Hello,

We test kerb detection for a sensor maker and need one six-wheeled rover, driven by radio, that carries a flash lidar and a camera along real kerbs while a computer on board records both. Please design the lidar's enclosure and mounting too. We supply its emitters, receivers and processor. Each emitter and receiver pair sees 60 degrees across and 16 degrees in height, and the modules are 50 mm wide and 34 mm deep.

The lidar must see at least 160 degrees across. Its optics should look out between 400 and 600 mm above the road, as on a car's bumper, and see the road surface from 5 m ahead onwards. The camera, a 29 mm cube type with a wide C-mount lens, looks forward from above it. We must be able to turn the camera at least 8 degrees either way by hand and lock it. Leave room on top for another 50 N of equipment.

The rover keeps up at least 0.5 m/s, turns on the spot on dry asphalt, and climbs our van's 15 degree ramp. It must clear debris 70 mm high and run for two hours on a charge. If the radio link drops, or somebody presses a stop button, it must halt within a second and stay put, on the ramp as well, with no power.

It has to fit a bay in the van 900 mm long, 750 mm wide and 800 mm high, and weigh no more than 70 kg ready to run.

We work outdoors on dry days, but the lidar must keep out dust and splashes. Calibrating the two sensors to each other takes us half a day, so a failed wheel drive must be changeable without disturbing them.

Regards,
Test operations

---

**What the kerb runs demand**

1. **Load cases.** I size for 65 kg: an estimated 54 kg rover, 5 kg of extra equipment and a margin.
   - Ramp: 65 × 9.81 × sin 15° × 0.1125 m / 6 = 3.1 N m a wheel.
   - Turn on the spot at a friction of 0.8: the four corner wheels scrub sideways with 4 × 85 N × 0.287 m = 98 N m. Six wheels on a 580 mm track need at most 98 / (6 × 0.29) × 0.1125 = 6.3 N m each, if they share the load evenly.
   - Rough ground: one wheel carries half the weight, 320 N, with 256 N sideways at the tyre.
   - Hard stop: 0.8 g, the limit of the tyres' grip.

**Turning and driving six wheels**

2. **Skid steering.** Steering one axle can't turn the rover on the spot. Steering all four corners can, but adds four pivots and four actuators. Driving the two sides against each other needs neither. The price is scrub, which sets the motor size.

3. **Wheels.** 225 mm pneumatic tyres put the axles at 112.5 mm and allow a chassis underside at 85 mm. A pitch of 287 mm leaves 62 mm between tyres and an overall length of 799 mm.

4. **One gearmotor a wheel.** One motor a side with chains would need about 19 N m, and a thrown chain would free wheels from their brake. Each 52 W motor gives 0.125 N m × 81 × 0.7 = 7.1 N m at 49 rpm, which is 0.58 m/s. A 6 A limit allows 12 N m for short peaks. The spring-applied brake holds 0.15 × 81 = 12 N m without power.

5. **Wheel loads stay out of the gearbox.** With the wheel on the gearbox's 12 mm shaft, the side force alone would bend it with 29 N m, or 170 MPa before the keyway is counted. So each wheel has its own C45 stub axle on two 6002 bearings, 35 mm apart.
   - The outer bearing sits 32.5 mm from the wheel's middle and sees 320 × 67.5/35 + 28.8/0.035 = 1,440 N, about half its static rating.
   - The axle's weakest section, at the hub keyway, sees 35.8 N m / 257 mm³ = 139 MPa, before the notch effect. C45 yields at about 305 MPa, so this rare load doesn't bend it for good. Every turn on the spot asks 106 N × 0.022 m + 85 N × 0.1125 m = 11.9 N m, or 46 MPa. A notch factor of 2 makes that 93, against about 250 in rotating bending.
   - A jaw coupling inside the housing takes up misalignment. Its spider is rated 12.5 N m.

**A chassis that keeps six axles in line**

6. **Two rails a side.** Each bearing housing passes through an inner and an outer rail, 51 mm apart between mid-planes, so the pair takes the wheel's tilting moment. Deck, skirts and rails are 4 mm 5052 sheet, which welds well. Tabs locate the inner rails. The deck stops 2 mm short of the outer faces, which leaves a groove for the weld.

7. **Bored after welding.** Welding pulls the sheet, so each pair of 42 mm axle holes is finished in line in one clamping.

**Holding the sensors at bumper height**

8. **Riser and tower.** Two 16 mm walls carry a 15 mm riser top 70 mm above the deck, and the control board, converter and motor controllers fit beneath. Two 100 × 30 × 3 channels, stacked on edge, then lift the lidar. They weigh 0.84 kg together. A 16 mm plate of the same face would weigh 2.9 kg.

9. **Braces.** The tower stands on one row of M5 screws and would rock about it. Two 32 × 3 mm flats at 30 degrees prevent that. About 12 kg above the riser, stopped at 0.8 g, puts 32 N m / 0.125 m / 2 = 130 N in each. A brace buckles near 550 N.

10. **Three lidar facets.** Two module pairs cover only 120 degrees. Three cover the arc with nothing moving. Side modules set square to their facets, at 59.8 degrees, would add up to 179.7 but leave a strip about 120 mm wide unseen between neighbouring views. So they are turned 55 degrees behind their windows, which leaves 170 and lets the views meet about 0.12 / tan 5° = 1.4 m out. The outermost emitter ray then passes 32.5 mm from the window's middle, and the opening reaches 35. The case is milled from one 6061 block, so no seam runs between facets. A 4 mm web carries the modules and keeps most emitter light from the receivers. Shims under the lids let the 1.5 mm foam gaskets close to 1 mm and no further.

11. **Camera.** It sits in a bought 66 mm dovetail housing, held by two jaws on a base that turns about one M6 screw. A second M6 in an arc slot locks it, and the slot's ends stop it at 10 degrees each way. The 8 mm top plate sags about 0.2 mm under 60 N at mid-span. If it were only as deep as the frame, 50 mm, equipment would find just a narrow strip on each side of the camera. So it is 120 mm deep, with a notch for the camera's lead and six M4 holes on each side. With 50 N on the rearmost holes of one side, a front spacer is pulled with 50 × 61 / 38 = 80 N, or 9 MPa in its M4 stud, and the plate's rear edge gives about 0.2 mm.

**Power, stopping and leads**

12. **Batteries.** 185 W for two hours at 24 V takes 15.4 Ah. Two 12 V 26 Ah lead-acid batteries leave reserve. Lithium would be lighter, but the mass limit allows lead, and 15.4 kg at the rear balances the tower at the front.

13. **Stop chain.** The stop button is in series with the contactor's coil, and the control board opens the same circuit on radio loss. An auxiliary contact enables the motor controllers. Opening the contactor therefore cuts the drives and drops all six brakes.

14. **Leads.** Motor and encoder leads rise through grommets in the electronics floor. Two cushioned clips hold the rear motors' leads up under it, because the chassis is open below.

**Making one rover**

A single rover pays for no tooling, so every metal piece made for it is cut from stock.

- Deck, skirts, rails, electronics floor, switch shelf, riser cover, lidar lids: laser-cut 5052.
- Riser top and top plate: laser cut oversize, then milled.
- Riser walls, side plates, back plate, lidar shelf, braces, posts, tray bars, hold-downs: sawn 6061 bar, drilled, with ends squared and windows or recesses milled where needed.
- Cross members and tower channels: sawn sections.
- Bearing housings, motor plates, hubs: turned 6061. Axles: turned C45 with ground journals, zinc plated. Hub spacers and end washers: turned C45.
- Lidar case, camera base, jaws, sled: milled 6061.
- Gaskets and battery pads: laser-cut foam.
- Control board and lidar power board: etched FR4.
- Bought: wheels, gearmotors, couplings, bearings, batteries, controllers, contactor, computer, radio, router, camera, lens, camera housing.

**Assembly and service**

1. Press the clinch nuts, weld the chassis and bore it.
2. Screw on the riser walls and battery tray.
3. Fit the axles in their housings, and push these through the rails from inside.
4. Plug in the gearmotors from below.
5. Build the electronics on their floor at the bench, lower it in, then fit the cable clips from below.
6. Build the tower upside down and set it on the walls. Add the riser cover, braces, lidar, top plate and camera.
7. Fit hubs and wheels, then the batteries, with the main fuse last.
8. Test direction, brakes, stop button and radio loss with the wheels raised, then calibrate the sensors.

A gearmotor comes off from below by two plugs and four M6 screws. The same screws hold the bearing housing, so the rover must stand on blocks first.

**Check against the brief**

- Size 900 × 750 × 800 mm: met, 799 × 650 × 693.
- Mass 70 kg: to be tested. The estimate is 54 kg, but the pieces may add up to about 60.
- Lidar 160 degrees across: met from about 1.4 m out, 170. Nearer than that, a strip up to about 120 mm wide stays unseen between neighbouring views, because the modules stand apart.
- Optics at 400 to 600 mm: met, emitters at 488 and receivers at 543.5.
- Road seen from 5 m: met by angle with the rover level, 543.5 / tan 8° = 3.9 m. Nearer road is out of its view. How far out it sees depends on the supplied modules and is to be tested.
- Camera aim 8 degrees: met, 10.
- 50 N on top: met for units of up to 110 × 120 mm, one on each side of the camera. The stress is about 9 MPa in the top plate with the camera's weight added, and 6061-T6 yields at about 240. The equipment's footprint isn't known yet, and a larger unit would need a larger plate, so this has to be settled before the calibration. The equipment goes on before it too, because its weight tilts the camera slightly.
- Speed 0.5 m/s: met, 0.58 at rated torque.
- Turn on dry asphalt: met by calculation at a friction of 0.8, with 6.3 N m against 7. Better grip, or a wheel that takes more than its share, draws on the peak. With the middle wheels off the ground, each corner needs 0.8 × 159 N / √2 × 0.1125 = 10 N m, which the controllers allow for only 10 s.
- 15 degree ramp: met, 3.1 N m against 7 driving and 12 braked. At the crest the middle pair can stand alone. Each wheel then needs up to 165 N / 2 × 0.1125 = 9.3 N m, which draws on the peak.
- Debris 70 mm: met, 85.
- Two hours: to be tested. An average of 185 W takes 15.4 of the rated 26 Ah, but lead-acid batteries give less than their rating at this current, and long turns draw more. The average for real kerb runs has to be set against the battery maker's discharge curve first.
- Halt within a second: to be tested. At the tyres' grip the braking takes about 0.1 s, even down the ramp, which leaves 0.9 s for the receiver's failsafe, the contactor and the brakes. The failsafe's delay isn't specified yet and must be fixed before the test.
- Lidar against dust and splashes: to be tested. The chassis has no weather sealing and the camera housing is open at the front, so this is a dry-day rover.
- Drive change without touching the sensors: met. Its plugs and screws are reached from below, and none of them holds the tower.
- Recording both sensors: not shown yet. Lidar and camera are both wired to the computer, but its storage and software still have to be chosen from their data rates.

design.py (build123d, millimetres) builds the pieces and their assembly, and ends with product, the parts list, where each made piece names the folder of its shop programs. Its other words: bodies: what moves as one, the first standing still; joins: how the copies of a body hold; joints: a tree, each at 0 in the pose drawn; holds_by: the pair that keeps a setting, or hand, or load; stops: copies that meet at the end of a range; rolls: how it runs on the floor; cables: drawn only; order: each copy with the way it comes from, and how far; show: about six seconds of the product at work; along: threaded on before the wire is fixed; carries: the load of its use; yearly: how many are made in a year; spec: the ratings, loads, sizes and flows of such a product; drives: what moves each axis; tolerances: datums, sizes and fits that matter, by piece. Part 1 of 4:

FILE: design.py
"""Six-wheeled skid-steer rover that carries a flash lidar and a camera. The front is toward -y."""
import math

from build123d import *


# ---- Wheels
TYRE_D, TYRE_W, TRACK, AXLE_PITCH = 225, 70, 580, 287
AXLE_Z = TYRE_D / 2
GROOVES, GROOVE_W, GROOVE_DEPTH, ZIGZAGS, ZIGZAG_SWING, SHOULDER_LUGS = (-19, -6.4, 6.4, 19), 3.2, 4, 32, 1.8, 48
SIDEWALL_RIBS = [(72, 30), (87, 34.1)]  # radius, distance from the middle
BEAD_R, BEAD_HALF, RIM_R, RIM_T, RIM_BORE = 50.8, 20, 64, 1.5, 44.3  # 4 inch split rim
WHEEL_PCD, WHEEL_HOLE, VALVE_Z, VALVE_D = 71.4, 8.5, 10.2, 7.7  # the rim's 2-13/16 inch bolt circle, and a Schrader valve
WHEEL_BOLTS = [(WHEEL_PCD / 2 * math.cos(a), WHEEL_PCD / 2 * math.sin(a)) for a in (math.radians(45 + 90 * k) for k in range(4))]

# ---- Chassis
CHASSIS_L, CHASSIS_W, CLEARANCE, DECK_Z, PLATE_T = 680, 466, 85, 155, 4
RAIL_L, RAIL_H, UNDER_DECK = CHASSIS_L - 2 * PLATE_T, DECK_Z - PLATE_T - CLEARANCE, DECK_Z - PLATE_T
INNER_RAIL_X, OUTER_RAIL_X = 178, CHASSIS_W / 2 - PLATE_T  # their inner faces
TAB_X = INNER_RAIL_X + PLATE_T / 2
END_TAB, DECK_TAB, DECK_TABS, TAB_PLAY = 26, 36, (-95, 0, 95), 0.2
AXLES = (-AXLE_PITCH, 0, AXLE_PITCH)
HATCH_W, HATCH_FRONT, HATCH_REAR = 274, -230, 35  # opening under the electronics floor
CROSS_Y, CROSS_FLANGE, CROSS_LEG, CROSS_T, CROSS_HOLE_X, CROSS_HOLE_DROP = 170, 30, 40, 3, 48, 23
CROSS_GROMMET, FLOOR_GROMMET = (20, 13), (25, 18)  # hole, bore
EDGE_BEAD, CORNER_BEAD, END_BEAD, DECK_BEAD = 70, 30, 35, 45
END_STITCHES, SIDE_STITCHES = (-196, 0, 196), (-AXLE_PITCH / 2, AXLE_PITCH / 2, -290, 290)
SEAM_BEAD, SEAM_X = END_STITCHES[-1] - EDGE_BEAD - 1, END_STITCHES[-1] / 2  # the low beads between the stitches of a skirt

# ---- Wheel drive
GEARBOX_D, GEARBOX_L, MOTOR_SQUARE, MOTOR_L, BRAKE_D, BRAKE_L, ENCODER_L = 52, 54, 42, 61, 38, 21, 10
MOTOR_PCD, MOTOR_PILOT, MOTOR_PILOT_L, MOTOR_SHAFT, MOTOR_SHAFT_L = 40, 32, 3, 12, 25  # the usual face of a 52 mm planetary gearbox, with four M5
MOTOR_SOCKET_Z, ENCODER_Z = -GEARBOX_L - MOTOR_L + 13, -GEARBOX_L - MOTOR_L - BRAKE_L
MOTOR_PLUG, ENCODER_PLUG, LIDAR_PLUG = (16, 19, 30), (8, 10, 22), (12, 15, 30)  # keyed, screw-locked plugs: thread, outside, length
SOCKET_L, PLUG_GAP, PLUG_PITCH = 9, 2, {16: 0.75, 12: 1, 8: 1}
BEARING_BORE, BEARING_D, BEARING_W, BEARING_SPAN = 15, 32, 9, 35  # 6002-2RS
CLIP_D, CLIP_T, CLIP_GROOVE = 33.7, 1.2, 1.3  # DIN 472 for a 32 bore
END_SHIM_BORE, END_SHIM_T = 22, 0.5  # DIN 988; its thickness is picked to leave the axle 0.1 of end float
RAIL_BORE, BARREL_D, FLANGE_D, FLANGE_T, FLANGE_FLAT, HOUSING_L = 42, 41.95, 75, 8, AXLE_Z - CLEARANCE, 96
CAVITY_D, SHOULDER_D, SHOULDER_L, SEAT_Z, LEAD_IN = 33, 28, 4, 48, 0.5
REGISTER_D, REGISTER_DEPTH, SPIGOT_D, SPIGOT_L = 53, 2.5, 52.95, 2  # the motor plate's spigot centres the gearbox in the housing
MOTOR_PLATE_T, PILOT_DEPTH, SHAFT_HOLE, MOUNT_HOLES = 6, 3.5, 22, [(x, y) for x in (-13, 13) for y in (-29.5, 29.5)]
MOTOR_HOLES = [(MOTOR_PCD / 2 * math.cos(a), MOTOR_PCD / 2 * math.sin(a)) for a in (math.radians(45 + 90 * k) for k in range(4))]
HOUSING_X = INNER_RAIL_X - FLANGE_T
MOTOR_X, BEARING_X = HOUSING_X - MOTOR_PLATE_T, HOUSING_X + SEAT_Z
CLIP_Z = SEAT_Z + BEARING_SPAN + BEARING_W + END_SHIM_T
COUPLING_D, COUPLING_L, COUPLING_GAP, SPIDER_T, CLAW_BORE, CLAW_ANGLE = 30, 11, 13, 10, 13, 54  # jaw coupling, size 14: it gives 1 mm lengthwise and 0.17 sideways
DRIVE_KEY_W, DRIVE_KEY_L, DRIVE_KEY_FLOOR, DRIVE_KEYWAY_TO = 4, 10, 3.5, 7.8  # DIN 6885 key 4 x 4, on the gearbox's shaft and the axle's tail
COUPLING_X = MOTOR_X + MOTOR_SHAFT_L  # the face of the gearbox's half
AXLE_X, AXLE_L, TAIL_D, COLLAR_D, HUB_SEAT_D = COUPLING_X + COUPLING_GAP, 87, MOTOR_SHAFT + 0.02, 19, 14.97  # the tail presses into the coupling
KEYWAY_R, SPIDER_BORE, SPIDER_NUB = 1.5, 8, 1.3  # the spider's soft nubs keep the halves apart
TAIL_KEYWAY_L = DRIVE_KEY_L + KEYWAY_R
JOURNAL_D = BEARING_BORE + 0.01  # held to js5, it presses into the bearings like an m5 journal
COLLAR_Z = (BEARING_X + BEARING_W - AXLE_X, BEARING_X + BEARING_SPAN - AXLE_X)
KEY_W, KEY_L, KEY_Z, KEY_FLOOR, KEYWAY_TO = 5, 18, 75, 4.5, 9.8  # DIN 6885 key 5 x 5
SPACER_X, SPACER_D, SPACER_L, SPACER_BORE = BEARING_X + BEARING_SPAN + BEARING_W, 20, 5, 15.2
HUB_X = SPACER_X + SPACER_L
HUB_D, HUB_FLANGE_D, HUB_FLANGE_T, HUB_BOSS_D, HUB_L, HUB_RECESS_D, HUB_RECESS_Z = 28, 88, 3.5, 44, 29, 32, 23
HUB_FLANGE_Z = TRACK / 2 - RIM_T - HUB_FLANGE_T - HUB_X
WASHER_D, WASHER_T, WASHER_BORE = 30, 3, 6.6

# ---- Riser and tower
TOWER_W = 338
WALL_X, WALL_Y, WALL_L, WALL_T, WALL_H, WALL_SCREWS = 153, -196, 260, 16, 70, (-114, 114)
RISER_Y, RISER_L, RISER_T, RISER_R = -192, 268, 15, 12
RISER_SLOT_AT, RISER_SLOT = (-20, -75), (56, 20)  # cable way
ACCESS_AT, ACCESS, ACCESS_R = (-51.5, -159), (165, 126), 8  # hand opening over the control board's plugs
COVER_AT, COVER, COVER_T = (ACCESS_AT[0], -160), (189, 146), 3  # it shuts the opening and carries the computer
COVER_SCREWS = [(COVER_AT[0] + s * (COVER[0] / 2 - 6), y) for s in (-1, 1) for y in (-180, -102)]
SPARE_HOLES = [*[(s * x, -303) for s in (-1, 1) for x in (87, 122)], (114, -84), (148, -148)]  # M4, for further equipment
RISER_Z = DECK_Z + WALL_H
RISER_TOP = RISER_Z + RISER_T
COVER_TOP = RISER_TOP + COVER_T
CHANNEL_Y, CHANNEL_H, CHANNEL_LEG, CHANNEL_T = -266, 100, 30, 3
TOWER_Y, TOWER_WASHER_T = -247, 1  # the plane of the tower's screws
END_SCREWS, JOINT_SCREWS = (-140, -50, 50, 140), (-120, -30, 30, 120)
SHELF_Z = RISER_TOP + 2 * CHANNEL_H
FRAME_Y, FRAME_DEPTH, SHELF_T = -256, 50, 12
FRAME_Z = SHELF_Z + SHELF_T
SIDE_T, SIDE_H, SIDE_BOLTS, SPACERS_Y, TOP_SPACER_L = 10, 133, (38, 108), (-19, 19), 15
SIDE_X = (TOWER_W - SIDE_T) / 2
BACK_W, BACK_H, BACK_T = TOWER_W - 2 * SIDE_T, 130, 16
BACK_WINDOWS, BACK_WINDOW_Z, BACK_WINDOW_H, BACK_WINDOW_R = ((-102, 52), (0, 84), (102, 52)), 70, 88, 8
TOP_Z, TOP_T, TOP_L, TOP_NOTCH = FRAME_Z + SIDE_H + TOP_SPACER_L, 8, 120, (80, 55)  # the camera's lead drops through the notch
TOP_SPARE_HOLES = [(s * x, y) for s in (-1, 1) for x in (60, 140) for y in (-15, 32, 80)]  # M4, for further equipment
BRACE_W, BRACE_T, BRACE_END, BRACE_ANGLE = 32, 3, 20, 30
BRACE_TOP_Z, BRACE_FOOT_Z = FRAME_Z + SIDE_BOLTS[0], RISER_Z + RISER_T / 2
BRACE_SPAN = (BRACE_TOP_Z - BRACE_FOOT_Z) / math.cos(math.radians(BRACE_ANGLE))
BRACE_FOOT_Y = TOWER_Y + BRACE_SPAN * math.sin(math.radians(BRACE_ANGLE))

# ---- Lidar; its origin is the middle of its lower rear edge
LIDAR_AT, LIDAR_H, LIDAR_EDGE_R = (0, TOWER_Y - BACK_T / 2, 462), 119, 3
LIDAR_PLAN = [((154, 0), 6), ((154, -55), 12), ((111, -129), 4), ((40, -135), 30)]  # half the plan: corner, radius
LIDAR_WALL = 8
LIDAR_ROOM = [(42, -LIDAR_WALL), (52, -15), (68, -15), (78, -LIDAR_WALL), (130, -LIDAR_WALL), (146, -24), (146, -52.8), (106.2, -121.4), (95, -122.3), (85, -116), (69, -117), (59, -125.4), (40, -127)]
ROOM_R, WEB_Z, WEB_T, WEB_HOLE_AT, WEB_HOLE_D = 10.5, 46, 4, (0, -64), 14
TRIGGER_HOLES, TRIGGER_HOLE_D, TRIGGER_JACKS = [(-62, -50), (62, -50)], 8, [(-34, 0), (-12, -15), (34, 0)]  # for the leads that fire the lasers
LID_INSET, LID_T, LID_PLAY = 3.5, 3, 0.3
GASKET_T, SHIM_D, SHIM_T = 1.5, 6, 1  # the lid seats on shims, which leaves the closed-cell gasket squeezed by a third
LID_SCREWS = [(s * x, y) for s in (-1, 1) for x, y in ((60, -9.5), (143, -11), (77, -122))]
SIDE_FACET = math.degrees(math.atan2(LIDAR_PLAN[2][0][1] - LIDAR_PLAN[1][0][1], LIDAR_PLAN[2][0][0] - LIDAR_PLAN[1][0][0])) + 180
FACET_MID = [(a + b) / 2 for a, b in zip(LIDAR_PLAN[1][0], LIDAR_PLAN[2][0])]
FACETS = [((0, LIDAR_PLAN[3][0][1]), 0), (FACET_MID, SIDE_FACET), ((-FACET_MID[0], FACET_MID[1]), -SIDE_FACET)]  # middle, turn about z
SIDE_VIEW = 55  # the side modules turn in behind their windows, so that their views overlap the front one's
FRONT_WINDOW_W, SIDE_WINDOW_W, TALL_WINDOW, SHORT_WINDOW = 69, 76, (81.5, 59), (26, 36)  # windows: middle height, height
WINDOW_R, WINDOW_T, WINDOW_SEAT, WINDOW_LEDGE, WINDOW_PLAY, WINDOW_THROUGH = 3.5, 2, 2.5, 3, 0.3, 12
MODULE_W, MODULE_L, MODULE_SETBACK, MODULE_FOOT, MODULE_SCREWS = 50, 34, 22, 3, (-29, 29)
EMITTER_JACK = (10, MODULE_L / 2, -14)
LIDAR_SCREWS = [(x, z) for x in (-60, 60) for z in (30, 89)]
POWER_SOCKET, DATA_SOCKET, VENT, SOCKET_NUT_H = (20, 29), (20, 76), (-20, 88), 3.5  # in the rear wall
LIDAR_BOARD_Y, LIDAR_BOARD, LIDAR_SPACER_L, BOARD_T = -38, (110, 40), 8, 1.6
POWER_HOLES = [(x, y) for x in (-51, 51) for y in (-16, 16)]
PROCESSOR_HOLES = [(x, y) for x in (-40, 40) for y in (-16, 16)]
INLET_PLUG, EMITTER_PLUGS, PROCESSOR_PLUG = -20, (-36, 0, 36), 18  # along the rear and the front edge

# ---- Camera
CAMERA_FRONT, HOUSING_SQUARE, CAMERA_HOUSING_L = -384, 66, 166
DOVETAIL_W, DOVETAIL_H, DOVETAIL_ANGLE, HOUSING_INSIDE, PORT_AT = 42, 3, 60, 55, 24.5  # 66 mm dovetail camera housing
PORTS = [(x * PORT_AT, y * PORT_AT) for x in (-1, 1) for y in (-1, 1)]
REAR_LID_T, LENS_SETBACK, LENS_D, LENS_L, CAMERA_SQUARE, CAMERA_L, C_MOUNT = 4, 9, 47, 60, 29, 42, 25.4
SEAL_T, SEAL_FITTED = 1, 0.8  # the rear lid's flat seal
SLED_W, SLED_L, SLED_H = 32, 42, (HOUSING_INSIDE - CAMERA_SQUARE) / 2
SLED_SCREWS, CAMERA_SCREWS, SLED_SINK, SLED_SINK_D = (-14, 14), (-10, 10), 4.5, 6.5
SLED_Y = CAMERA_FRONT + LENS_SETBACK + LENS_L + CAMERA_L / 2
PIVOT_Y, LOCK_R, AIM, PIVOT_HOLE, LOCK_SLOT_W, LOCK_WASHER_T = -266, 38, 10, 6.1, 6.6, 1.6
BASE_W, BASE_FRONT, BASE_REAR, BASE_T, RIB_W, RIB_H = 56, -35, 46, 7, 32, 2  # from the pivot
JAW_L, JAW_T, JAW_H, JAW_SCREWS, CLAMP_SCREWS, CLAMP_Z = 60, (BASE_W - RIB_W) / 2, 14.7, (-10, 10), (-22, 22), 6
JAW_Z = TOP_Z + TOP_T + BASE_T
JAW_Y, JAW_LEDGE = BASE_FRONT + JAW_L / 2, 12
CAMERA_Z = JAW_Z + JAW_LEDGE + HOUSING_SQUARE / 2
ANTENNA_AT, ANTENNA_PAD_T = (-267, 567), 4

# ---- Electronics floor and switch shelf
FLOOR_W, FLOOR_FRONT, FLOOR_REAR, FLOOR_SCREWS = 284, -318, 55, [(x, y) for x in (-120, 120) for y in (-250, 44)]
FLOOR_TOP = DECK_Z + PLATE_T
CONTROLLERS_X, GROMMETS_Y = (34, 77, 120), -72  # one controller for each axle
FLOOR_GROMMETS = [(x, GROMMETS_Y) for x in (-12, *CONTROLLERS_X)]  # the encoders' leads, then each axle's motor leads
P_CLIP_BORE, P_CLIP_D, P_CLIP_W, P_CLIP_REACH, P_CLIP_TAB_T = 13.6, 18, 10, 20, 1.6  # its cushion grips the two rear motor leads
P_CLIPS = [((12, 26), 180), ((40, -28), -90)]  # under the floor: the screw, and the angle at which the loop lies from it
P_CLIP_SCREWS = [screw for screw, _ in P_CLIPS]
POST_W, POST_T, POST_H, POSTS = 30, 12, 78, [(x, y) for x in (-126, 126) for y in (-46, 20)]
PANEL_W, PANEL_FRONT, PANEL_REAR, PANEL_T, PANEL_R = 330, -56, 48, 3, 15
PANEL_Z = FLOOR_TOP + POST_H
PANEL_TOP = PANEL_Z + PANEL_T
PLUS_STUD, MINUS_STUD, STUD_HOLE = (137, -12), (133, 37), 10.5
STUD_COLLAR, STUD_BODY, STUD_PIN_D, STUD_PIN_L, SLEEVE_D, SLEEVE_L = 3, 11, 6, 16, 12, 36  # an insulated plug covers each end
ISOLATOR_AT, ISOLATOR_HOLE, ISOLATOR_SCREWS = (48, 8), 34, (-24, 24)
STOP_AT, CHARGE_AT, STOP_HOLE = (-95, -8), (-62, 30), 22.3  # 22 mm panel holes for the stop button and the charging socket
CONTROL_AT, CONTROL_BOARD, CONTROL_SPACER_L = (-64, -164), (146, 100), 40
CONTROL_HOLES = [(x, y) for x in (-68, 68) for y in (-45, 45)]
CONTROL_Z = FLOOR_TOP + CONTROL_SPACER_L
ENCODER_PLUGS = [-22 + 15 * k for k in range(6)]  # along the rear edge
CONTROL_REAR_PLUGS, CONTROL_SIDE_PLUGS = {"supply": -50, "radio": -37}, {"stop": 30, "coil": 18, "drive": 4, "usb": -22}
# Bought units: middle of the base, size, pitch of the screws. The first four have tapped bases and the others flanges
UNIT_FLANGE_T = 4
CONVERTER = ((-83, -122), (86, 100, 36), (60, 60))
CONTROLLERS = [((x, -148), (40, 80, 30), (0, 50)) for x in CONTROLLERS_X]
CONTACTOR = ((-20, 0), (40, 58, 42), (0, 46))
BREAKER_BLOCK = ((50, 30), (60, 36, 24), (44, 0))
PRECHARGE = ((-55, -6), (16, 30, 14), (0, 42))
BYPASS = ((12, -22), (18, 18, 12), (0, 30))
COMPUTER = ((-66, -142), (110, 110, 45), (122, 36))
FUSE_BLOCK = ((70, -182), (50, 76, 28), (0, 88))
MEDIA_CONVERTER = ((-87, -215), (70, 34, 22), (82, 0))
RECEIVER = ((-3, -215), (46, 26, 14), (58, 0))
FUSE_HOLDER = ((0, -20), (28, 76, 22), (0, 56))  # on a hold-down bar

# ---- Batteries
BATTERY_W, BATTERY_L, BATTERY_H, BATTERY_X, BATTERY_Y = 175, 166, 125, 105, 228  # 12 V 26 Ah case
TERMINALS, TERMINAL_H = [(-75, -60), (-75, 60)], 2  # minus, plus
LUG_T, LUG_L, LUG_BARREL, SPRING_WASHER_T, LUG_TURNS = 1.2, 21, 7.5, 0.5, (-90, -90, 90, -35)
PAD_T, PAD_FITTED = 16, 12  # the hold-downs squeeze the foam by a quarter
BATTERY_TOP = DECK_Z + PAD_FITTED + BATTERY_H
BAR_W, BAR_H, TRAY_PLAY = 20, 22, 0.5
TRAY_X, TRAY_Y = BATTERY_X + BATTERY_W / 2 + TRAY_PLAY + BAR_W / 2, BATTERY_L / 2 + TRAY_PLAY + BAR_W / 2  # the bars' middles
LONG_BAR_L, SHORT_BAR_L, LONG_BAR_SCREWS, SHORT_BAR_SCREWS = 2 * TRAY_X + BAR_W, 2 * TRAY_Y - BAR_W - TRAY_PLAY, (-150, 0, 150), (-58, 58)
MIDDLE_BAR_W, MIDDLE_BAR_SCREWS = 2 * BATTERY_X - BATTERY_W, (-20, 20)  # fills the gap between the batteries
HOLD_X, HOLD_W, HOLD_T, HOLD_L, HOLD_RECESS = 94, 50, 12, 2 * TRAY_Y + BAR_W, 6
HOLD_TOP = BATTERY_TOP + HOLD_T - HOLD_RECESS
ROUTER_AT, ROUTER_L, ROUTER_W, ROUTER_H, ROUTER_WAIST, ROUTER_PAD_T = (128, 220), 180, 150, 46, 13, 8

# ---- Edges, screws and holes
EDGE_BREAK = 0.3  # the chamfer that the mill gives the open edges of plates too large to tumble
PITCH = {3: 0.5, 4: 0.7, 5: 0.8, 6: 1, 8: 1.25, 10: 1.5, 12: 1.5, 16: 1.5, 22: 1.5, VALVE_D: 0.794, C_MOUNT: 0.794}  # fine from M12, as on glands
CLEAR = {3: 3.4, 4: 4.5, 5: 5.5, 6: 6.6, 8: 9}
KEY_AF = {3: 2.5, 4: 3, 5: 4, 6: 5, 8: 6}
CAP_HEAD, BUTTON_HEAD = {3: 5.5, 4: 7, 5: 8.5, 6: 10, 8: 13}, {4: 7.6, 5: 9.5}
HEXAGON = {6: (10, 4), 8: (13, 5.3)}
CLINCH = {4: (5.4, 7.9, 2), 5: (6.4, 8.7, 2), 6: (8.7, 11, 4)}  # shank, body, height
UP, DOWN = (0, 0, 1), (0, 0, -1)
STANDING = (Align.CENTER, Align.CENTER, Align.MIN)
HANGING = (Align.CENTER, Align.CENTER, Align.MAX)


def plain(at, along, d, depth):
    """A drilled hole that starts at a face and runs along a direction."""
    return {"at": list(at), "along": list(along), "d": d, "depth": depth}


def sunk(at, along, size, depth):
    """A clearance hole with a countersink for an ISO 10642 screw."""
    return plain(at, along, CLEAR[size], depth) | {"countersink": round(2.24 * size + 0.1, 1)}


def tapped(at, along, size, thread, through=False):
    """A tapped hole; a blind one is drilled two pitches deeper than its thread."""
    return plain(at, along, round(size - PITCH[size] + 0.01, 1), thread + 2 * PITCH[size]) | {"tap": size, "tap_depth": thread + 2 * PITCH[size] * through} | ({"depth": thread + 4 * PITCH[size]} if through else {})


def drill(holes):
    """Cuts holes out of the part that is being built."""
    cutters = []
    for h in holes:
        r, depth = h["d"] / 2, h["depth"]
        if "tap" in h:
            mouth = [(h["tap"] / 2, 0), (h["tap"] / 2, h["tap_depth"]), (r, h["tap_depth"])]
        elif "countersink" in h:
            mouth = [(h["countersink"] / 2, 0), (r, h["countersink"] / 2 - r)]
        else:
            mouth = [(r, 0)]
        half = Face(Wire.make_polygon([(x, 0, z) for x, z in [(0, 0), *mouth, (r, depth), (0, depth + 0.6 * r)]]))
        cutters.append(Plane(h["at"], z_dir=h["along"]).location * Solid.revolve(half, 360, Axis.Z))
    add(cutters, mode=Mode.SUBTRACT)


def half_section(points):
    """The sketch of a turned piece from (radius, z) corners."""
    with BuildSketch(Plane.XZ) as section:
        with BuildLine():
            Polyline(*points, close=True)
        make_face()
    return section.sketch


def rounded_outline(corners, plane=Plane.XY):
    """A closed sketch from ((x, y), radius) corners."""
    with BuildSketch(plane) as outline:
        with BuildLine():
            Polyline(*[point for point, _ in corners], close=True)
        make_face()
        for point, radius in corners:
            if radius:
                fillet(outline.vertices().sort_by_distance((*point, 0))[0], radius)
    return outline.sketch


def both_sides(corners):
    return corners + [((-x, y), radius) for (x, y), radius in reversed(corners)]


def base_holes(unit):
    """Where the screws of a bought unit stand, from the middle of its base."""
    across, along = unit[2]
    return sorted({(x * across / 2, y * along / 2) for x in (-1, 1) for y in (-1, 1)})


def unit_screws(*units):
    return [(unit[0][0] + x, unit[0][1] + y) for unit in units for x, y in base_holes(unit)]


def offsets(origin, points):
    return [(origin[0] + x, origin[1] + y) for x, y in points]


FLOOR_UNIT_SCREWS, FLOOR_FLANGE_SCREWS = unit_screws(CONVERTER, *CONTROLLERS, CONTACTOR, BREAKER_BLOCK), unit_screws(PRECHARGE, BYPASS)
RISER_UNIT_SCREWS, COVER_UNIT_SCREWS = unit_screws(FUSE_BLOCK), unit_screws(COMPUTER, MEDIA_CONVERTER, RECEIVER)
WALL_SCREWS_AT = [(s * WALL_X, WALL_Y + y) for s in (-1, 1) for y in WALL_SCREWS]
LONG_BAR_SCREWS_AT = [(x, BATTERY_Y + s * TRAY_Y) for s in (-1, 1) for x in LONG_BAR_SCREWS]
TRAY_SCREWS_AT = [(s * TRAY_X, BATTERY_Y + y) for s in (-1, 1) for y in SHORT_BAR_SCREWS] + [(0, BATTERY_Y + y) for y in MIDDLE_BAR_SCREWS]
TOP_SPACERS_AT = [(s * SIDE_X, y) for s in (-1, 1) for y in SPACERS_Y]
FACET_FRAMES = [Pos(*middle) * Rot(0, 0, turn) for middle, turn in FACETS]  # -y looks out of the window
MODULE_FRAMES = [Pos(*middle) * Rot(0, 0, turn) * Pos(0, MODULE_SETBACK + MODULE_L / 2) for (middle, _), turn in zip(FACETS, (0, SIDE_VIEW, -SIDE_VIEW))]
MODULE_SCREWS_AT = [tuple(round(c, 2) for c in (frame * Pos(x, 0)).position)[:2] for frame in MODULE_FRAMES for x in MODULE_SCREWS]

# ---- Chassis

DECK_HOLES = ([plain((*p, PLATE_T), DOWN, CLEAR[6], PLATE_T) for p in WALL_SCREWS_AT + LONG_BAR_SCREWS_AT]
              + [plain((*p, PLATE_T), DOWN, CLEAR[4], PLATE_T) for p in FLOOR_SCREWS])
DECK_NUT_HOLES = [plain((*p, PLATE_T), DOWN, CLINCH[6][0], PLATE_T) for p in TRAY_SCREWS_AT]


def make_deck():
    with BuildPart() as deck:
        with BuildSketch():
            Rectangle(CHASSIS_W - PLATE_T, CHASSIS_L - PLATE_T)  # half laps the walls, which leaves a groove for the welds
            with Locations((0, (HATCH_FRONT + HATCH_REAR) / 2)):
                RectangleRounded(HATCH_W, HATCH_REAR - HATCH_FRONT, 6, mode=Mode.SUBTRACT)
            with Locations(*[(s * TAB_X, y) for s in (-1, 1) for y in DECK_TABS]):
                Rectangle(PLATE_T + 2 * TAB_PLAY, DECK_TAB + 2 * TAB_PLAY, mode=Mode.SUBTRACT)
        extrude(amount=PLATE_T)
        drill(DECK_HOLES + DECK_NUT_HOLES)
    return deck.part


def make_skirt():
    with BuildPart() as skirt:
        with BuildSketch():
            Rectangle(CHASSIS_W - PLATE_T, RAIL_H)
            with Locations((-TAB_X, 0), (TAB_X, 0)):
                Rectangle(PLATE_T + 2 * TAB_PLAY, END_TAB + 2 * TAB_PLAY, mode=Mode.SUBTRACT)
        extrude(amount=PLATE_T)
    return skirt.part


RAIL_BORES = [(y, AXLE_Z - CLEARANCE - RAIL_H / 2) for y in AXLES]
RAIL_NUT_HOLES = [plain((x + along, y + up, PLATE_T), DOWN, CLINCH[6][0], PLATE_T) for x, y in RAIL_BORES for up, along in MOUNT_HOLES]


def make_outer_rail():
    with BuildPart() as rail:
        Box(RAIL_L, RAIL_H, PLATE_T, align=STANDING)
        with Locations(*RAIL_BORES):
            Hole(RAIL_BORE / 2)
    return rail.part


def make_inner_rail():
    with BuildPart() as rail:
        with BuildSketch():
            Rectangle(RAIL_L, RAIL_H)
            Rectangle(CHASSIS_L, END_TAB)
            with Locations(*[(y, RAIL_H / 2) for y in DECK_TABS]):
                Rectangle(DECK_TAB, 2 * PLATE_T)
        extrude(amount=PLATE_T)
        with Locations(*RAIL_BORES):
            Hole(RAIL_BORE / 2)
        drill(RAIL_NUT_HOLES)
    return rail.part


CROSS_HOLES = [plain((s * CROSS_HOLE_X, 0, CROSS_HOLE_DROP), (0, 1, 0), CROSS_GROMMET[0], CROSS_T) for s in (-1, 1)]


def make_cross_member():
    with BuildPart() as angle:
        with BuildSketch(Plane.YZ):
            Rectangle(CROSS_FLANGE, CROSS_T, align=Align.MIN)
            Rectangle(CROSS_T, CROSS_LEG, align=Align.MIN)
        extrude(amount=INNER_RAIL_X, both=True)
        drill(CROSS_HOLES)
    return angle.part


def ripples(length, radius):
    """Half the section of a hand-laid TIG bead."""
    count = round((length - 8) / 4.5)
    valleys = [(radius - 0.5, -length / 2 + 4 + (length - 8) * k / count) for k in range(count + 1)]
    with BuildSketch(Plane.XZ) as section:
        with BuildLine():
            RadiusArc((0, -length / 2), valleys[0], -7)
            for a, b in zip(valleys, valleys[1:]):
                ThreePointArc(a, (radius, (a[1] + b[1]) / 2), b)
            RadiusArc(valleys[-1], (0, length / 2), -7)
            Line((0, length / 2), (0, -length / 2))
        make_face()
    return section.sketch


def make_corner_bead(length, radius=6.2):
    """The filler that lies in a half-lapped corner; the plates' outer faces are x = 0 and y = 0."""
    with BuildPart() as bead:
        with Locations((-3, -3.5)):
            add(Solid.revolve(ripples(length, radius).face(), 360, Axis.Z).rotate(Axis.Z, 225))
        with Locations((-PLATE_T / 2, 0), (0, -PLATE_T)):
            Box(20, 20, 2 * length, align=(Align.MAX, Align.MAX, Align.CENTER), mode=Mode.SUBTRACT)
    return bead.part


def make_slot_bead(length):
    """The filler over a tab in its slot; the plate's outer face is y = 0."""
    with BuildPart() as bead:
        with Locations((0, -3)):
            add(Solid.revolve(ripples(length, 5.6).face(), 180, Axis.Z))
        split(bisect_by=Plane.ZX)
    return bead.part


def make_grommet(size, wall):
    r, lip, bore = size[0] / 2, size[0] / 2 + 1.2, size[1] / 2
    with BuildPart() as grommet:
        revolve(half_section([(bore, -2.5), (r - 0.5, -2.5), (lip, -1), (lip, 0), (r, 0), (r, wall), (lip, wall), (lip, wall + 1), (r - 0.5, wall + 2.5), (bore, wall + 2.5)]))
    return grommet.part


# ---- Wheel drive: z runs outward along the axle, and x points down

HOUSING_HOLES = [plain((*p, 0), UP, CLEAR[6], FLANGE_T) for p in MOUNT_HOLES]


def flange_outline():
    with BuildSketch() as outline:
        Circle(FLANGE_D / 2)
        split(bisect_by=Plane.YZ.offset(FLANGE_FLAT), keep=Keep.BOTTOM)
    return outline.sketch


def make_bearing_housing():
    barrel, seat, register, cavity, shoulder = BARREL_D / 2, BEARING_D / 2, REGISTER_D / 2, CAVITY_D / 2, SHOULDER_D / 2
    with BuildPart() as housing:
        extrude(flange_outline(), FLANGE_T)
        Cylinder(barrel, HOUSING_L, align=STANDING)
        chamfer(housing.edges().sort_by(Axis.Z)[-1], 2 * LEAD_IN)
        revolve(half_section([(0, 0), (register, 0), (register, REGISTER_DEPTH), (cavity + LEAD_IN, REGISTER_DEPTH), (cavity, REGISTER_DEPTH + LEAD_IN),
                              (cavity, SEAT_Z - SHOULDER_L), (shoulder, SEAT_Z - SHOULDER_L), (shoulder, SEAT_Z), (seat, SEAT_Z),
                              (seat, CLIP_Z), (CLIP_D / 2, CLIP_Z), (CLIP_D / 2, CLIP_Z + CLIP_GROOVE), (seat, CLIP_Z + CLIP_GROOVE),
                              (seat, HOUSING_L - LEAD_IN), (seat + LEAD_IN, HOUSING_L), (0, HOUSING_L)]), mode=Mode.SUBTRACT)
        drill(HOUSING_HOLES)
    return housing.part


MOTOR_PLATE_H = MOTOR_PLATE_T + SPIGOT_L
MOTOR_PLATE_HOLES = [sunk((*p, MOTOR_PLATE_H), DOWN, 5, MOTOR_PLATE_H) for p in MOTOR_HOLES] + [plain((*p, MOTOR_PLATE_T), DOWN, CLEAR[6], MOTOR_PLATE_T) for p in MOUNT_HOLES]


def make_motor_plate():
    pilot = MOTOR_PILOT / 2
    with BuildPart() as plate:
        extrude(flange_outline(), MOTOR_PLATE_T)
        Cylinder(SPIGOT_D / 2, MOTOR_PLATE_H, align=STANDING)
        chamfer(plate.edges().sort_by(Axis.Z)[-1], LEAD_IN)
        revolve(half_section([(0, 0), (pilot + 0.3, 0), (pilot, 0.3), (pilot, PILOT_DEPTH), (SHAFT_HOLE / 2, PILOT_DEPTH), (SHAFT_HOLE / 2, MOTOR_PLATE_H), (0, MOTOR_PLATE_H)]), mode=Mode.SUBTRACT)
        drill(MOTOR_PLATE_HOLES)
    return plate.part


AXLE_THREAD = tapped((0, 0, AXLE_L), DOWN, 6, 14)
JOURNAL_END = COLLAR_Z[1] + BEARING_W


def make_axle():
    tail, journal, collar, seat = TAIL_D / 2, JOURNAL_D / 2, COLLAR_D / 2, HUB_SEAT_D / 2
    with BuildPart() as axle:
        revolve(half_section([(0, 0), (tail - LEAD_IN, 0), (tail, LEAD_IN), (tail, COUPLING_L), (journal - LEAD_IN, COUPLING_L), (journal, COUPLING_L + LEAD_IN),
                              (journal, COLLAR_Z[0]), (collar, COLLAR_Z[0]), (collar, COLLAR_Z[1]), (journal, COLLAR_Z[1]), (journal, JOURNAL_END),
                              (seat, JOURNAL_END + 1), (seat, AXLE_L - LEAD_IN), (seat - LEAD_IN, AXLE_L), (0, AXLE_L)]))
        with BuildSketch(Plane.YZ.offset(DRIVE_KEY_FLOOR)):
            RectangleRounded(DRIVE_KEY_W, 2 * TAIL_KEYWAY_L, KEYWAY_R)  # open at the tail's end
        extrude(amount=KEY_W, mode=Mode.SUBTRACT)
        with BuildSketch(Plane.YZ.offset(KEY_FLOOR)):
            with Locations((0, KEY_Z)):
                SlotOverall(KEY_L, KEY_W, rotation=90)
        extrude(amount=KEY_W, mode=Mode.SUBTRACT)
        drill([AXLE_THREAD])
    return axle.part


def claws(count):
    """Sectors of the jaw coupling, the first at 45 degrees."""
    half = math.tan(math.radians(CLAW_ANGLE / 2)) * COUPLING_D
    with BuildSketch() as sectors:
        with PolarLocations(0, count, start_angle=45):
            Polygon((CLAW_BORE / 2, 0), (CLAW_BORE / 2, -half * CLAW_BORE / 2 / COUPLING_D), (COUPLING_D, -half), (COUPLING_D, half), (CLAW_BORE / 2, half * CLAW_BORE / 2 / COUPLING_D), align=None)
        Circle(COUPLING_D / 2, mode=Mode.INTERSECT)
    return sectors.sketch


def make_coupling():
    """One half of the jaw coupling; its claws stand on z = 0."""
    with BuildPart() as half:
        Cylinder(COUPLING_D / 2, COUPLING_L, align=HANGING)
        Hole(MOTOR_SHAFT / 2)
        Box(DRIVE_KEYWAY_TO, DRIVE_KEY_W, COUPLING_L, align=(Align.MIN, Align.CENTER, Align.MAX), mode=Mode.SUBTRACT)
        extrude(claws(2), (COUPLING_GAP + SPIDER_T) / 2)
        drill([plain((COUPLING_D / 2, 0, -COUPLING_L / 2), (-1, 0, 0), 4, 8)])
    return half.part


def make_spider():
    with BuildPart() as spider:
        Cylinder(COUPLING_D / 2, SPIDER_T, align=STANDING)
        extrude(claws(4), SPIDER_T, mode=Mode.SUBTRACT)
        with Locations((0, 0, SPIDER_T / 2)):
            with PolarLocations(CLAW_BORE / 2, 4):
                Cylinder(1.8, SPIDER_T + 2 * SPIDER_NUB)
        Hole(SPIDER_BORE / 2)
    return spider.part


def make_drive_key():
    with BuildPart() as key:
        Box(DRIVE_KEY_W, DRIVE_KEY_W, DRIVE_KEY_L, align=(Align.MIN, Align.CENTER, Align.CENTER))
    return key.part


def make_ring(outside, bore, length):
    with BuildPart() as ring:
        Cylinder(outside / 2, length, align=STANDING)
        Hole(bore / 2)
    return ring.part


def make_hub_spacer():
    return make_ring(SPACER_D, SPACER_BORE, SPACER_L)


def make_end_washer():
    return make_ring(WASHER_D, WASHER_BORE, WASHER_T)


HUB_HOLES = [plain((*p, HUB_FLANGE_Z + HUB_FLANGE_T), DOWN, WHEEL_HOLE, HUB_FLANGE_T) for p in WHEEL_BOLTS]


def make_hub():
    bore, barrel, flange, boss, top = BEARING_BORE / 2, HUB_D / 2, HUB_FLANGE_D / 2, HUB_BOSS_D / 2, HUB_FLANGE_Z + HUB_FLANGE_T
    with BuildPart() as hub:
        revolve(half_section([(bore + LEAD_IN, 0), (barrel - 2 * LEAD_IN, 0), (barrel, 2 * LEAD_IN), (barrel, HUB_FLANGE_Z), (flange, HUB_FLANGE_Z), (flange, top), (boss, top),
                              (boss, HUB_L - 2 * LEAD_IN), (boss - 2 * LEAD_IN, HUB_L), (HUB_RECESS_D / 2, HUB_L), (HUB_RECESS_D / 2, HUB_RECESS_Z), (bore, HUB_RECESS_Z), (bore, LEAD_IN)]))
        Box(KEYWAY_TO, KEY_W, HUB_RECESS_Z, align=(Align.MIN, Align.CENTER, Align.MIN), mode=Mode.SUBTRACT)
        drill(HUB_HOLES)
    return hub.part


def make_key():
    with BuildPart() as key:
        with BuildSketch(Plane.YZ):
            SlotOverall(KEY_L, KEY_W, rotation=90)
        extrude(amount=KEY_W)
    return key.part


def make_circlip():
    with BuildPart() as clip:
        with BuildSketch():
            Circle(CLIP_D / 2)
            with Locations((0.7, 0)):
                Circle(14, mode=Mode.SUBTRACT)
            with Locations((13.6, -5), (13.6, 5)):
                Circle(2.2)
                Circle(1, mode=Mode.SUBTRACT)
            with Locations((CLIP_D / 2, 0)):
                Rectangle(12, 6, mode=Mode.SUBTRACT)
        extrude(amount=CLIP_T)
    return clip.part


def make_bearing_ring(outside, bore):
    with BuildPart() as ring:
        add(make_ring(outside, bore, BEARING_W))
        chamfer(ring.edges().filter_by(GeomType.CIRCLE), 0.3)
    return ring.part


MOTOR_SOCKET = Plane((0, MOTOR_SQUARE / 2, MOTOR_SOCKET_Z), z_dir=(0, 1, 0))
ENCODER_SOCKET = Plane((0, BRAKE_D / 2, -ENCODER_L / 2), z_dir=(0, 1, 0))


def make_gearmotor():
    """Gearbox, brushless motor and spring-applied brake, with one socket for phases, Hall sensors and brake."""
    with BuildPart() as motor:
        Cylinder(GEARBOX_D / 2, GEARBOX_L, align=HANGING)
        with BuildSketch(Plane.XY.offset(-GEARBOX_L)):
            Rectangle(MOTOR_SQUARE, MOTOR_SQUARE)
            chamfer(vertices(), 6)
        extrude(amount=-MOTOR_L)
        with Locations((0, 0, ENCODER_Z)):
            Cylinder(BRAKE_D / 2, BRAKE_L, align=STANDING)
        with Locations(MOTOR_SOCKET):
            Cylinder(MOTOR_PLUG[0] / 2, SOCKET_L, align=STANDING)
        Cylinder(MOTOR_PILOT / 2 - 0.01, MOTOR_PILOT_L, align=STANDING)
        with Locations((0, 0, -12)):
            Cylinder(MOTOR_SHAFT / 2 + 0.02, 30, align=STANDING, mode=Mode.SUBTRACT)
        drill([plain((*p, 0), DOWN, 5, 10) for p in MOTOR_HOLES])
    return motor.part


def make_gearmotor_shaft():
    with BuildPart() as shaft:
        r = MOTOR_SHAFT / 2 - 0.01
        revolve(half_section([(0, -11.9), (r, -11.9), (r, MOTOR_SHAFT_L - LEAD_IN), (r - LEAD_IN, MOTOR_SHAFT_L), (0, MOTOR_SHAFT_L)]))
        with BuildSketch(Plane.YZ.offset(DRIVE_KEY_FLOOR)):
            with Locations((0, MOTOR_SHAFT_L - 9)):
                SlotOverall(16, DRIVE_KEY_W, rotation=90)  # it comes with its key
        extrude(amount=DRIVE_KEY_W)
    return shaft.part


def make_encoder():
    with BuildPart() as cover:
        Cylinder(BRAKE_D / 2, ENCODER_L, align=HANGING)
        chamfer(cover.edges().sort_by(Axis.Z)[0], LEAD_IN)
        with Locations(ENCODER_SOCKET.offset(-2)):
            Cylinder(ENCODER_PLUG[0] / 2, SOCKET_L + 2, align=STANDING)
    return cover.part


def make_plug(size):
    """A round cable plug; z = 0 is the foot of its socket's thread."""
    bore, r, tail = size[0] / 2, size[1] / 2, PLUG_GAP + size[2]
    with BuildPart() as plug:
        revolve(half_section([(0, SOCKET_L), (bore, SOCKET_L), (bore, PLUG_GAP), (r, PLUG_GAP), (r, SOCKET_L + 4), (r - 1, SOCKET_L + 5), (r - 1, tail - 6), (0.6 * r, tail), (0, tail)]))
    return plug.part


# ---- Wheel

TYRE_INSIDE = [(BEAD_R, 14.6), (61, 15), (73, 25), (84, 29.5), (96, 26), (103, 16), (105.5, 0)]


def mirrored(points):
    return points + [(r, -z) for r, z in reversed(points[:-1])]


def make_tyre():
    half = TYRE_W / 2
    with BuildPart() as tyre:
        with BuildSketch(Plane.XZ):
            with BuildLine():
                ThreePointArc((108.5, -26), (TYRE_D / 2, 0), (108.5, 26))
                for s in (-1, 1):
                    ThreePointArc((108.5, s * 26), (103.5, s * 31), (94, s * (half - 1)))
                    ThreePointArc((94, s * (half - 1)), (92.7, s * half), (91.4, s * (half - 0.6)))  # kerb rib
                    ThreePointArc((91.4, s * (half - 0.6)), (78, s * (half - 2)), (66.5, s * 26))
                    Polyline((66.5, s * 26), (64, s * 21.6), (59, s * BEAD_HALF), (BEAD_R + 3, s * BEAD_HALF), (BEAD_R, s * (BEAD_HALF - 3)), (BEAD_R, s * TYRE_INSIDE[0][1]))
                Polyline(*mirrored(TYRE_INSIDE))
            make_face()
            with Locations(*[(r, s * z) for s in (-1, 1) for r, z in SIDEWALL_RIBS]):
                Circle(0.8)
        revolve()
        for middle in GROOVES:
            floor = TYRE_D / 2 - GROOVE_DEPTH - middle ** 2 / 170
            for start in (0, ZIGZAGS):
                stations = [(middle + ZIGZAG_SWING * (-1) ** k, 180 * k / ZIGZAGS + 2) for k in range(start, start + ZIGZAGS + 1)]
                sections = [Rot(0, 0, turn) * Wire.make_polygon([(floor, 0, z - 1), (floor + 8, 0, z - GROOVE_W + 0.6), (floor + 8, 0, z + GROOVE_W - 0.6), (floor, 0, z + 1)]) for z, turn in stations]
                add(Solid.make_loft(sections, ruled=True), mode=Mode.SUBTRACT)
        with Locations((0, 0, -half), (0, 0, half)):
            with PolarLocations(107, SHOULDER_LUGS, start_angle=3):
                Box(10, 2, 14, mode=Mode.SUBTRACT)
    return tyre.part


def make_inner_tube():
    outside = mirrored([(BEAD_R + 0.1, 14.5), *[(r - 0.1 * (r > 90), z - 0.15 * (z > 0)) for r, z in TYRE_INSIDE[1:]]])
    inside = mirrored([(52, 13.4), (61.5, 13.8), (73.6, 23.9), (84, 28.2), (95.3, 25), (101.9, 15.5), (104.2, 0)])
    with BuildPart() as tube:
        revolve(half_section(outside))
        revolve(half_section(inside), mode=Mode.SUBTRACT)
    return tube.part


def make_rim():
    """Two pressed halves, back to back."""
    well, face = BEAD_R - RIM_T, BEAD_HALF + RIM_T
    with BuildPart() as rim:
        revolve(rounded_outline([((RIM_BORE / 2, 0), 0), ((BEAD_R, 0), 6), ((BEAD_R, BEAD_HALF), 2), ((59, BEAD_HALF), 4), ((RIM_R + 0.8, BEAD_HALF + 3.4), 0), ((RIM_R, BEAD_HALF + 4.6), 0),
                                 ((58.5, face), 3), ((well, face), 3.5), ((well, RIM_T), 4.5), ((RIM_BORE / 2, RIM_T), 0)], Plane.XZ))
        mirror(about=Plane.XY)
        drill([plain((*p, RIM_T), DOWN, WHEEL_HOLE, 2 * RIM_T) for p in WHEEL_BOLTS] + [plain((-BEAD_R - 1, 0, VALVE_Z), (1, 0, 0), VALVE_D + 0.5, 5)])
    return rim.part


VALVE_PATH = [(-BEAD_R, 0, VALVE_Z), (-43, 0, VALVE_Z), (-34, 0, 27)]
VALVE_TIP = Plane(VALVE_PATH[2], z_dir=Vector(VALVE_PATH[2]) - Vector(VALVE_PATH[1]))


def make_valve():
    with BuildPart() as valve:
        with BuildLine() as path:
            FilletPolyline(*VALVE_PATH, radius=5)
        with BuildSketch(Plane(VALVE_PATH[0], z_dir=(1, 0, 0))):
            Circle(VALVE_D / 2)
        sweep(path=path.line)
        Cylinder(BEAD_R + 0.05, 80, mode=Mode.INTERSECT)
    return valve.part


def make_valve_cap():
    with BuildPart() as cap:
        Cylinder(5.5, 13)
        fillet(cap.edges().sort_by(Axis.Z)[-1], 1.5)
        Cylinder(VALVE_D / 2, 7, align=HANGING, mode=Mode.SUBTRACT)
    return cap.part


def make_axle_cap():
    with BuildPart() as cap:
        Cylinder(9, 7, align=STANDING)
        fillet(cap.edges().sort_by(Axis.Z)[-1], 1)
        with BuildSketch():
            RegularPolygon(HEXAGON[6][0] / 2 - 0.04, 6, major_radius=False)  # it stretches over the head
        extrude(amount=HEXAGON[6][1] + 0.5, mode=Mode.SUBTRACT)
    return cap.part


# ---- Riser and tower

WALL_HOLES = [tapped((x, 0, z), along, 6, 14) for x in WALL_SCREWS for z, along in ((0, UP), (WALL_H, DOWN))]


def make_riser_wall():
    with BuildPart() as wall:
        Box(WALL_L, WALL_T, WALL_H, align=STANDING)
        drill(WALL_HOLES)
    return wall.part


RISER_HOLES = ([sunk((x, y - RISER_Y, RISER_T), DOWN, 6, RISER_T) for x, y in WALL_SCREWS_AT]
               + [plain((x, TOWER_Y - RISER_Y, RISER_T), DOWN, CLEAR[5], RISER_T) for x in END_SCREWS]
               + [tapped((x, y - RISER_Y, RISER_T), DOWN, 4, 8.5) for x, y in RISER_UNIT_SCREWS + COVER_SCREWS + SPARE_HOLES]
               + [tapped((s * TOWER_W / 2, BRACE_FOOT_Y - RISER_Y, RISER_T / 2), (-s, 0, 0), 8, 19) for s in (-1, 1)])

def make_riser_top():
    with BuildPart() as top:
        with BuildSketch():
            RectangleRounded(TOWER_W, RISER_L, RISER_R)
            with Locations((RISER_SLOT_AT[0], RISER_SLOT_AT[1] - RISER_Y)):
                SlotOverall(*RISER_SLOT, mode=Mode.SUBTRACT)
            with Locations((ACCESS_AT[0], ACCESS_AT[1] - RISER_Y)):
                RectangleRounded(*ACCESS, ACCESS_R, mode=Mode.SUBTRACT)
        extrude(amount=RISER_T)
        drill(RISER_HOLES)
    return top.part


COVER_NUT_HOLES = [plain((*p, COVER_T), DOWN, CLINCH[4][0], COVER_T) for p in COVER_UNIT_SCREWS]


def make_riser_cover():
    with BuildPart() as cover:
        with BuildSketch():
            with Locations(COVER_AT):
                RectangleRounded(*COVER, 5)
            with Locations(*COVER_SCREWS):
                Circle(CLEAR[4] / 2, mode=Mode.SUBTRACT)
        extrude(amount=COVER_T)
        drill(COVER_NUT_HOLES)
    return cover.part


def make_slot_grommet():
    length, width = RISER_SLOT
    with BuildPart() as grommet:
        for lip, start, height in ((1.2, -1.5, 1.5), (0, 0, RISER_T), (1.2, RISER_T, 1.5)):
            with BuildSketch(Plane.XY.offset(start)):
                SlotOverall(length + 2 * lip, width + 2 * lip)
                SlotOverall(length - 3, width - 3, mode=Mode.SUBTRACT)
            extrude(amount=height)
    return grommet.part


# The lower flange's holes take a clinch nut or pass the driver; the screws' heads bear on the upper flange
CHANNEL_HOLES = [plain((x, s * CHANNEL_H / 2, TOWER_Y - CHANNEL_Y), (0, -s, 0), d, CHANNEL_T) for s, d in ((-1, CLINCH[5][0]), (1, CLEAR[5])) for x in END_SCREWS + JOINT_SCREWS]


def make_tower_channel():
    with BuildPart() as channel:
        with BuildSketch(Plane.YZ):
            Rectangle(CHANNEL_H, CHANNEL_LEG, align=(Align.CENTER, Align.MIN))
            with Locations((0, CHANNEL_T)):
                Rectangle(CHANNEL_H - 2 * CHANNEL_T, CHANNEL_LEG, align=(Align.CENTER, Align.MIN), mode=Mode.SUBTRACT)
        extrude(amount=TOWER_W / 2, both=True)
        drill(CHANNEL_HOLES)
    return channel.part


SHELF_HOLES = [plain((x, TOWER_Y - FRAME_Y, SHELF_T), DOWN, CLEAR[5], SHELF_T) for x in END_SCREWS]


def make_lidar_shelf():
    with BuildPart() as shelf:
        Box(TOWER_W, FRAME_DEPTH, SHELF_T, align=STANDING)
        drill(SHELF_HOLES)
    return shelf.part


SIDE_HOLES = [plain((z - SIDE_H / 2, TOWER_Y - FRAME_Y, SIDE_T), DOWN, CLEAR[8], SIDE_T) for z in SIDE_BOLTS]
SIDE_EDGE_HOLES = [tapped((SIDE_H / 2, y, SIDE_T / 2), (-1, 0, 0), 4, 9) for y in SPACERS_Y]


def make_side_plate():
    with BuildPart() as plate:
        Box(SIDE_H, FRAME_DEPTH, SIDE_T, align=STANDING)
        drill(SIDE_HOLES + SIDE_EDGE_HOLES)
    return plate.part


BACK_HOLES = [plain((x, LIDAR_AT[2] + z - FRAME_Z - BACK_H / 2, BACK_T), DOWN, CLEAR[6], BACK_T) for x, z in LIDAR_SCREWS]
BACK_EDGE_HOLES = ([tapped((s * BACK_W / 2, z - BACK_H / 2, BACK_T / 2), (-s, 0, 0), 8, 17) for s in (-1, 1) for z in SIDE_BOLTS]
                   + [tapped((x, -BACK_H / 2, BACK_T / 2), (0, 1, 0), 5, 12) for x in END_SCREWS])


def make_back_plate():
    with BuildPart() as plate:
        with BuildSketch():
            Rectangle(BACK_W, BACK_H)
            for x, width in BACK_WINDOWS:
                with Locations((x, BACK_WINDOW_Z - BACK_H / 2)):
                    RectangleRounded(width, BACK_WINDOW_H, BACK_WINDOW_R, mode=Mode.SUBTRACT)
        extrude(amount=BACK_T)
        drill(BACK_HOLES + BACK_EDGE_HOLES)
    return plate.part


TOP_HOLES = ([plain((*p, TOP_T), DOWN, CLEAR[4], TOP_T) for p in TOP_SPACERS_AT] + [plain((0, PIVOT_Y - FRAME_Y, TOP_T), DOWN, PIVOT_HOLE, TOP_T)]
             + [tapped((*p, TOP_T), DOWN, 4, TOP_T, through=True) for p in TOP_SPARE_HOLES])
LOCK_SWING = AIM - math.degrees((LOCK_SLOT_W - 6) / 2 / LOCK_R)


def make_top_plate():
    with BuildPart() as plate:
        front, rear, notch = -FRAME_DEPTH / 2, TOP_L - FRAME_DEPTH / 2, TOP_NOTCH[0] / 2
        extrude(rounded_outline(both_sides([((TOWER_W / 2, front), 0), ((TOWER_W / 2, rear), 8), ((notch, rear), 8), ((notch, rear - TOP_NOTCH[1]), 8)])), TOP_T, dir=UP)
        with BuildSketch():
            SlotArc(Edge.make_circle(LOCK_R, Plane((0, PIVOT_Y - FRAME_Y)), 90 - LOCK_SWING, 90 + LOCK_SWING), LOCK_SLOT_W)
        extrude(amount=TOP_T, mode=Mode.SUBTRACT)
        drill(TOP_HOLES)
    return plate.part


BRACE_HOLES = [plain((s * BRACE_SPAN / 2, 0, BRACE_T), DOWN, CLEAR[8], BRACE_T) for s in (-1, 1)]


def make_brace():
    with BuildPart() as brace:
        Box(BRACE_SPAN + 2 * BRACE_END, BRACE_W, BRACE_T, align=STANDING)
        drill(BRACE_HOLES)
    return brace.part


# ---- Lidar

def lidar_plan(inset=0):
    """The case's outline, or one that runs a given distance inside it."""
    corners = both_sides(LIDAR_PLAN)
    moved = []
    for (before, _), (point, radius), (after, _) in zip(corners[-1:] + corners, corners, corners[1:] + corners[:1]):
        a, b = (Vector(before) - Vector(point)).normalized(), (Vector(after) - Vector(point)).normalized()
        inside = Vector(point) + (a + b) * (inset / a.cross(b).length)
        moved.append(((inside.X, inside.Y), max(radius - inset, 5.5) if inset else radius))
    return rounded_outline(moved[::-1])


def lidar_room():
    return rounded_outline(both_sides([(p, ROOM_R) for p in LIDAR_ROOM])[::-1])


LID_SEAT = LID_T + SHIM_T
LID_THREADS = [tapped((*p, z), along, 3, 7) for p in LID_SCREWS for z, along in ((LID_SEAT, UP), (LIDAR_H - LID_SEAT, DOWN))]
WEB_HOLES = ([plain((*p, WEB_Z), UP, CLEAR[3], WEB_T) for p in MODULE_SCREWS_AT] + [plain((*WEB_HOLE_AT, WEB_Z), UP, WEB_HOLE_D, WEB_T)]
             + [plain((*p, WEB_Z), UP, TRIGGER_HOLE_D, WEB_T) for p in TRIGGER_HOLES]
             + [tapped((x, LIDAR_BOARD_Y + y, WEB_Z), UP, 3, WEB_T, through=True) for x, y in POWER_HOLES + PROCESSOR_HOLES])
REAR_HOLES = ([tapped((x, 0, z), (0, -1, 0), 6, 10.5) for x, z in LIDAR_SCREWS]
              + [tapped((x, 0, z), (0, -1, 0), 12, LIDAR_WALL, through=True) for x, z in (POWER_SOCKET, DATA_SOCKET, VENT)])
WINDOW_WIDTHS = (FRONT_WINDOW_W, SIDE_WINDOW_W, SIDE_WINDOW_W)
WINDOW_PLANES = [Plane(frame * Rot(90, 0, 0)) for frame in FACET_FRAMES]


def make_lidar_case():
    with BuildPart() as case:
        extrude(lidar_plan(), LIDAR_H)
        fillet(case.edges().group_by(Axis.Z)[0] + case.edges().group_by(Axis.Z)[-1], LIDAR_EDGE_R)
        for z in (0, LIDAR_H - LID_SEAT):
            extrude(Pos(0, 0, z) * lidar_plan(LID_INSET), LID_SEAT, mode=Mode.SUBTRACT)
        extrude(lidar_room(), WEB_Z, mode=Mode.SUBTRACT)
        extrude(Pos(0, 0, WEB_Z + WEB_T) * lidar_room(), LIDAR_H, mode=Mode.SUBTRACT)
        for plane, width in zip(WINDOW_PLANES, WINDOW_WIDTHS):
            for margin, depth in ((0, WINDOW_SEAT), (WINDOW_LEDGE, WINDOW_THROUGH)):
                with BuildSketch(plane):
                    for z, height in (TALL_WINDOW, SHORT_WINDOW):
                        with Locations((0, z)):
                            RectangleRounded(width - 2 * margin, height - 2 * margin, WINDOW_R)
                extrude(amount=-depth, mode=Mode.SUBTRACT)
        drill(LID_THREADS + WEB_HOLES + REAR_HOLES)
    return case.part


LID_HOLES = [sunk((*p, LID_T), DOWN, 3, LID_T) for p in LID_SCREWS]


def make_lidar_lid():
    with BuildPart() as lid:
        extrude(lidar_plan(LID_INSET + LID_PLAY), LID_T)
        drill(LID_HOLES)
    return lid.part


def make_lidar_gasket():
    with BuildPart() as gasket:
        extrude(lidar_plan(LID_INSET + LID_PLAY), GASKET_T)
        extrude(lidar_room(), GASKET_T, mode=Mode.SUBTRACT)
        with Locations(*LID_SCREWS):
            Hole(SHIM_D / 2 + 0.1)
    return gasket.part


def make_window(width, height):
    with BuildPart() as window:
        with BuildSketch():
            RectangleRounded(width - 2 * WINDOW_PLAY, height - 2 * WINDOW_PLAY, WINDOW_R)
        extrude(amount=WINDOW_T)
    return window.part


def make_receiver_module():
    height = TALL_WINDOW[0] - WEB_Z - WEB_T
    with BuildPart() as module:
        Box(MODULE_W + 16, 14, MODULE_FOOT, align=STANDING)
        Box(MODULE_W, MODULE_L, height + 22, align=STANDING)
        with Locations(Plane((0, -MODULE_L / 2, height), z_dir=(0, -1, 0))):
            Cylinder(21, 9, align=STANDING)
            with Locations((0, 0, 7)):
                Cylinder(18, 3, align=STANDING, mode=Mode.SUBTRACT)
        drill([plain((x, 0, 0), UP, 3, MODULE_FOOT) for x in MODULE_SCREWS])
    return module.part


def make_emitter_module():
    """Laser diodes and their driver behind a ribbed diffuser; it hangs under the web."""
    drop = WEB_Z - SHORT_WINDOW[0]
    with BuildPart() as module:
        Box(MODULE_W + 16, 14, MODULE_FOOT, align=HANGING)
        Box(MODULE_W, MODULE_L, drop + 14, align=HANGING)
        with Locations((0, -MODULE_L / 2, -drop)):
            with GridLocations(4, 0, 12, 1):
                Box(2.5, 12, 24)
        with Locations(Plane(EMITTER_JACK, z_dir=(0, 1, 0))):
            Cylinder(2, 4, align=STANDING)  # trigger input
        drill([plain((x, 0, 0), DOWN, CLEAR[3], MODULE_FOOT) for x in MODULE_SCREWS])
    return module.part


def make_board(size, holes):
    with BuildPart() as board:
        with BuildSketch():
            RectangleRounded(*size, 3)
            with Locations(*holes):
                Circle(1.6, mode=Mode.SUBTRACT)
        extrude(amount=BOARD_T)
    return board.part


def make_lidar_power_board():
    return make_board(LIDAR_BOARD, POWER_HOLES)


def make_control_board():
    return make_board(CONTROL_BOARD, CONTROL_HOLES)
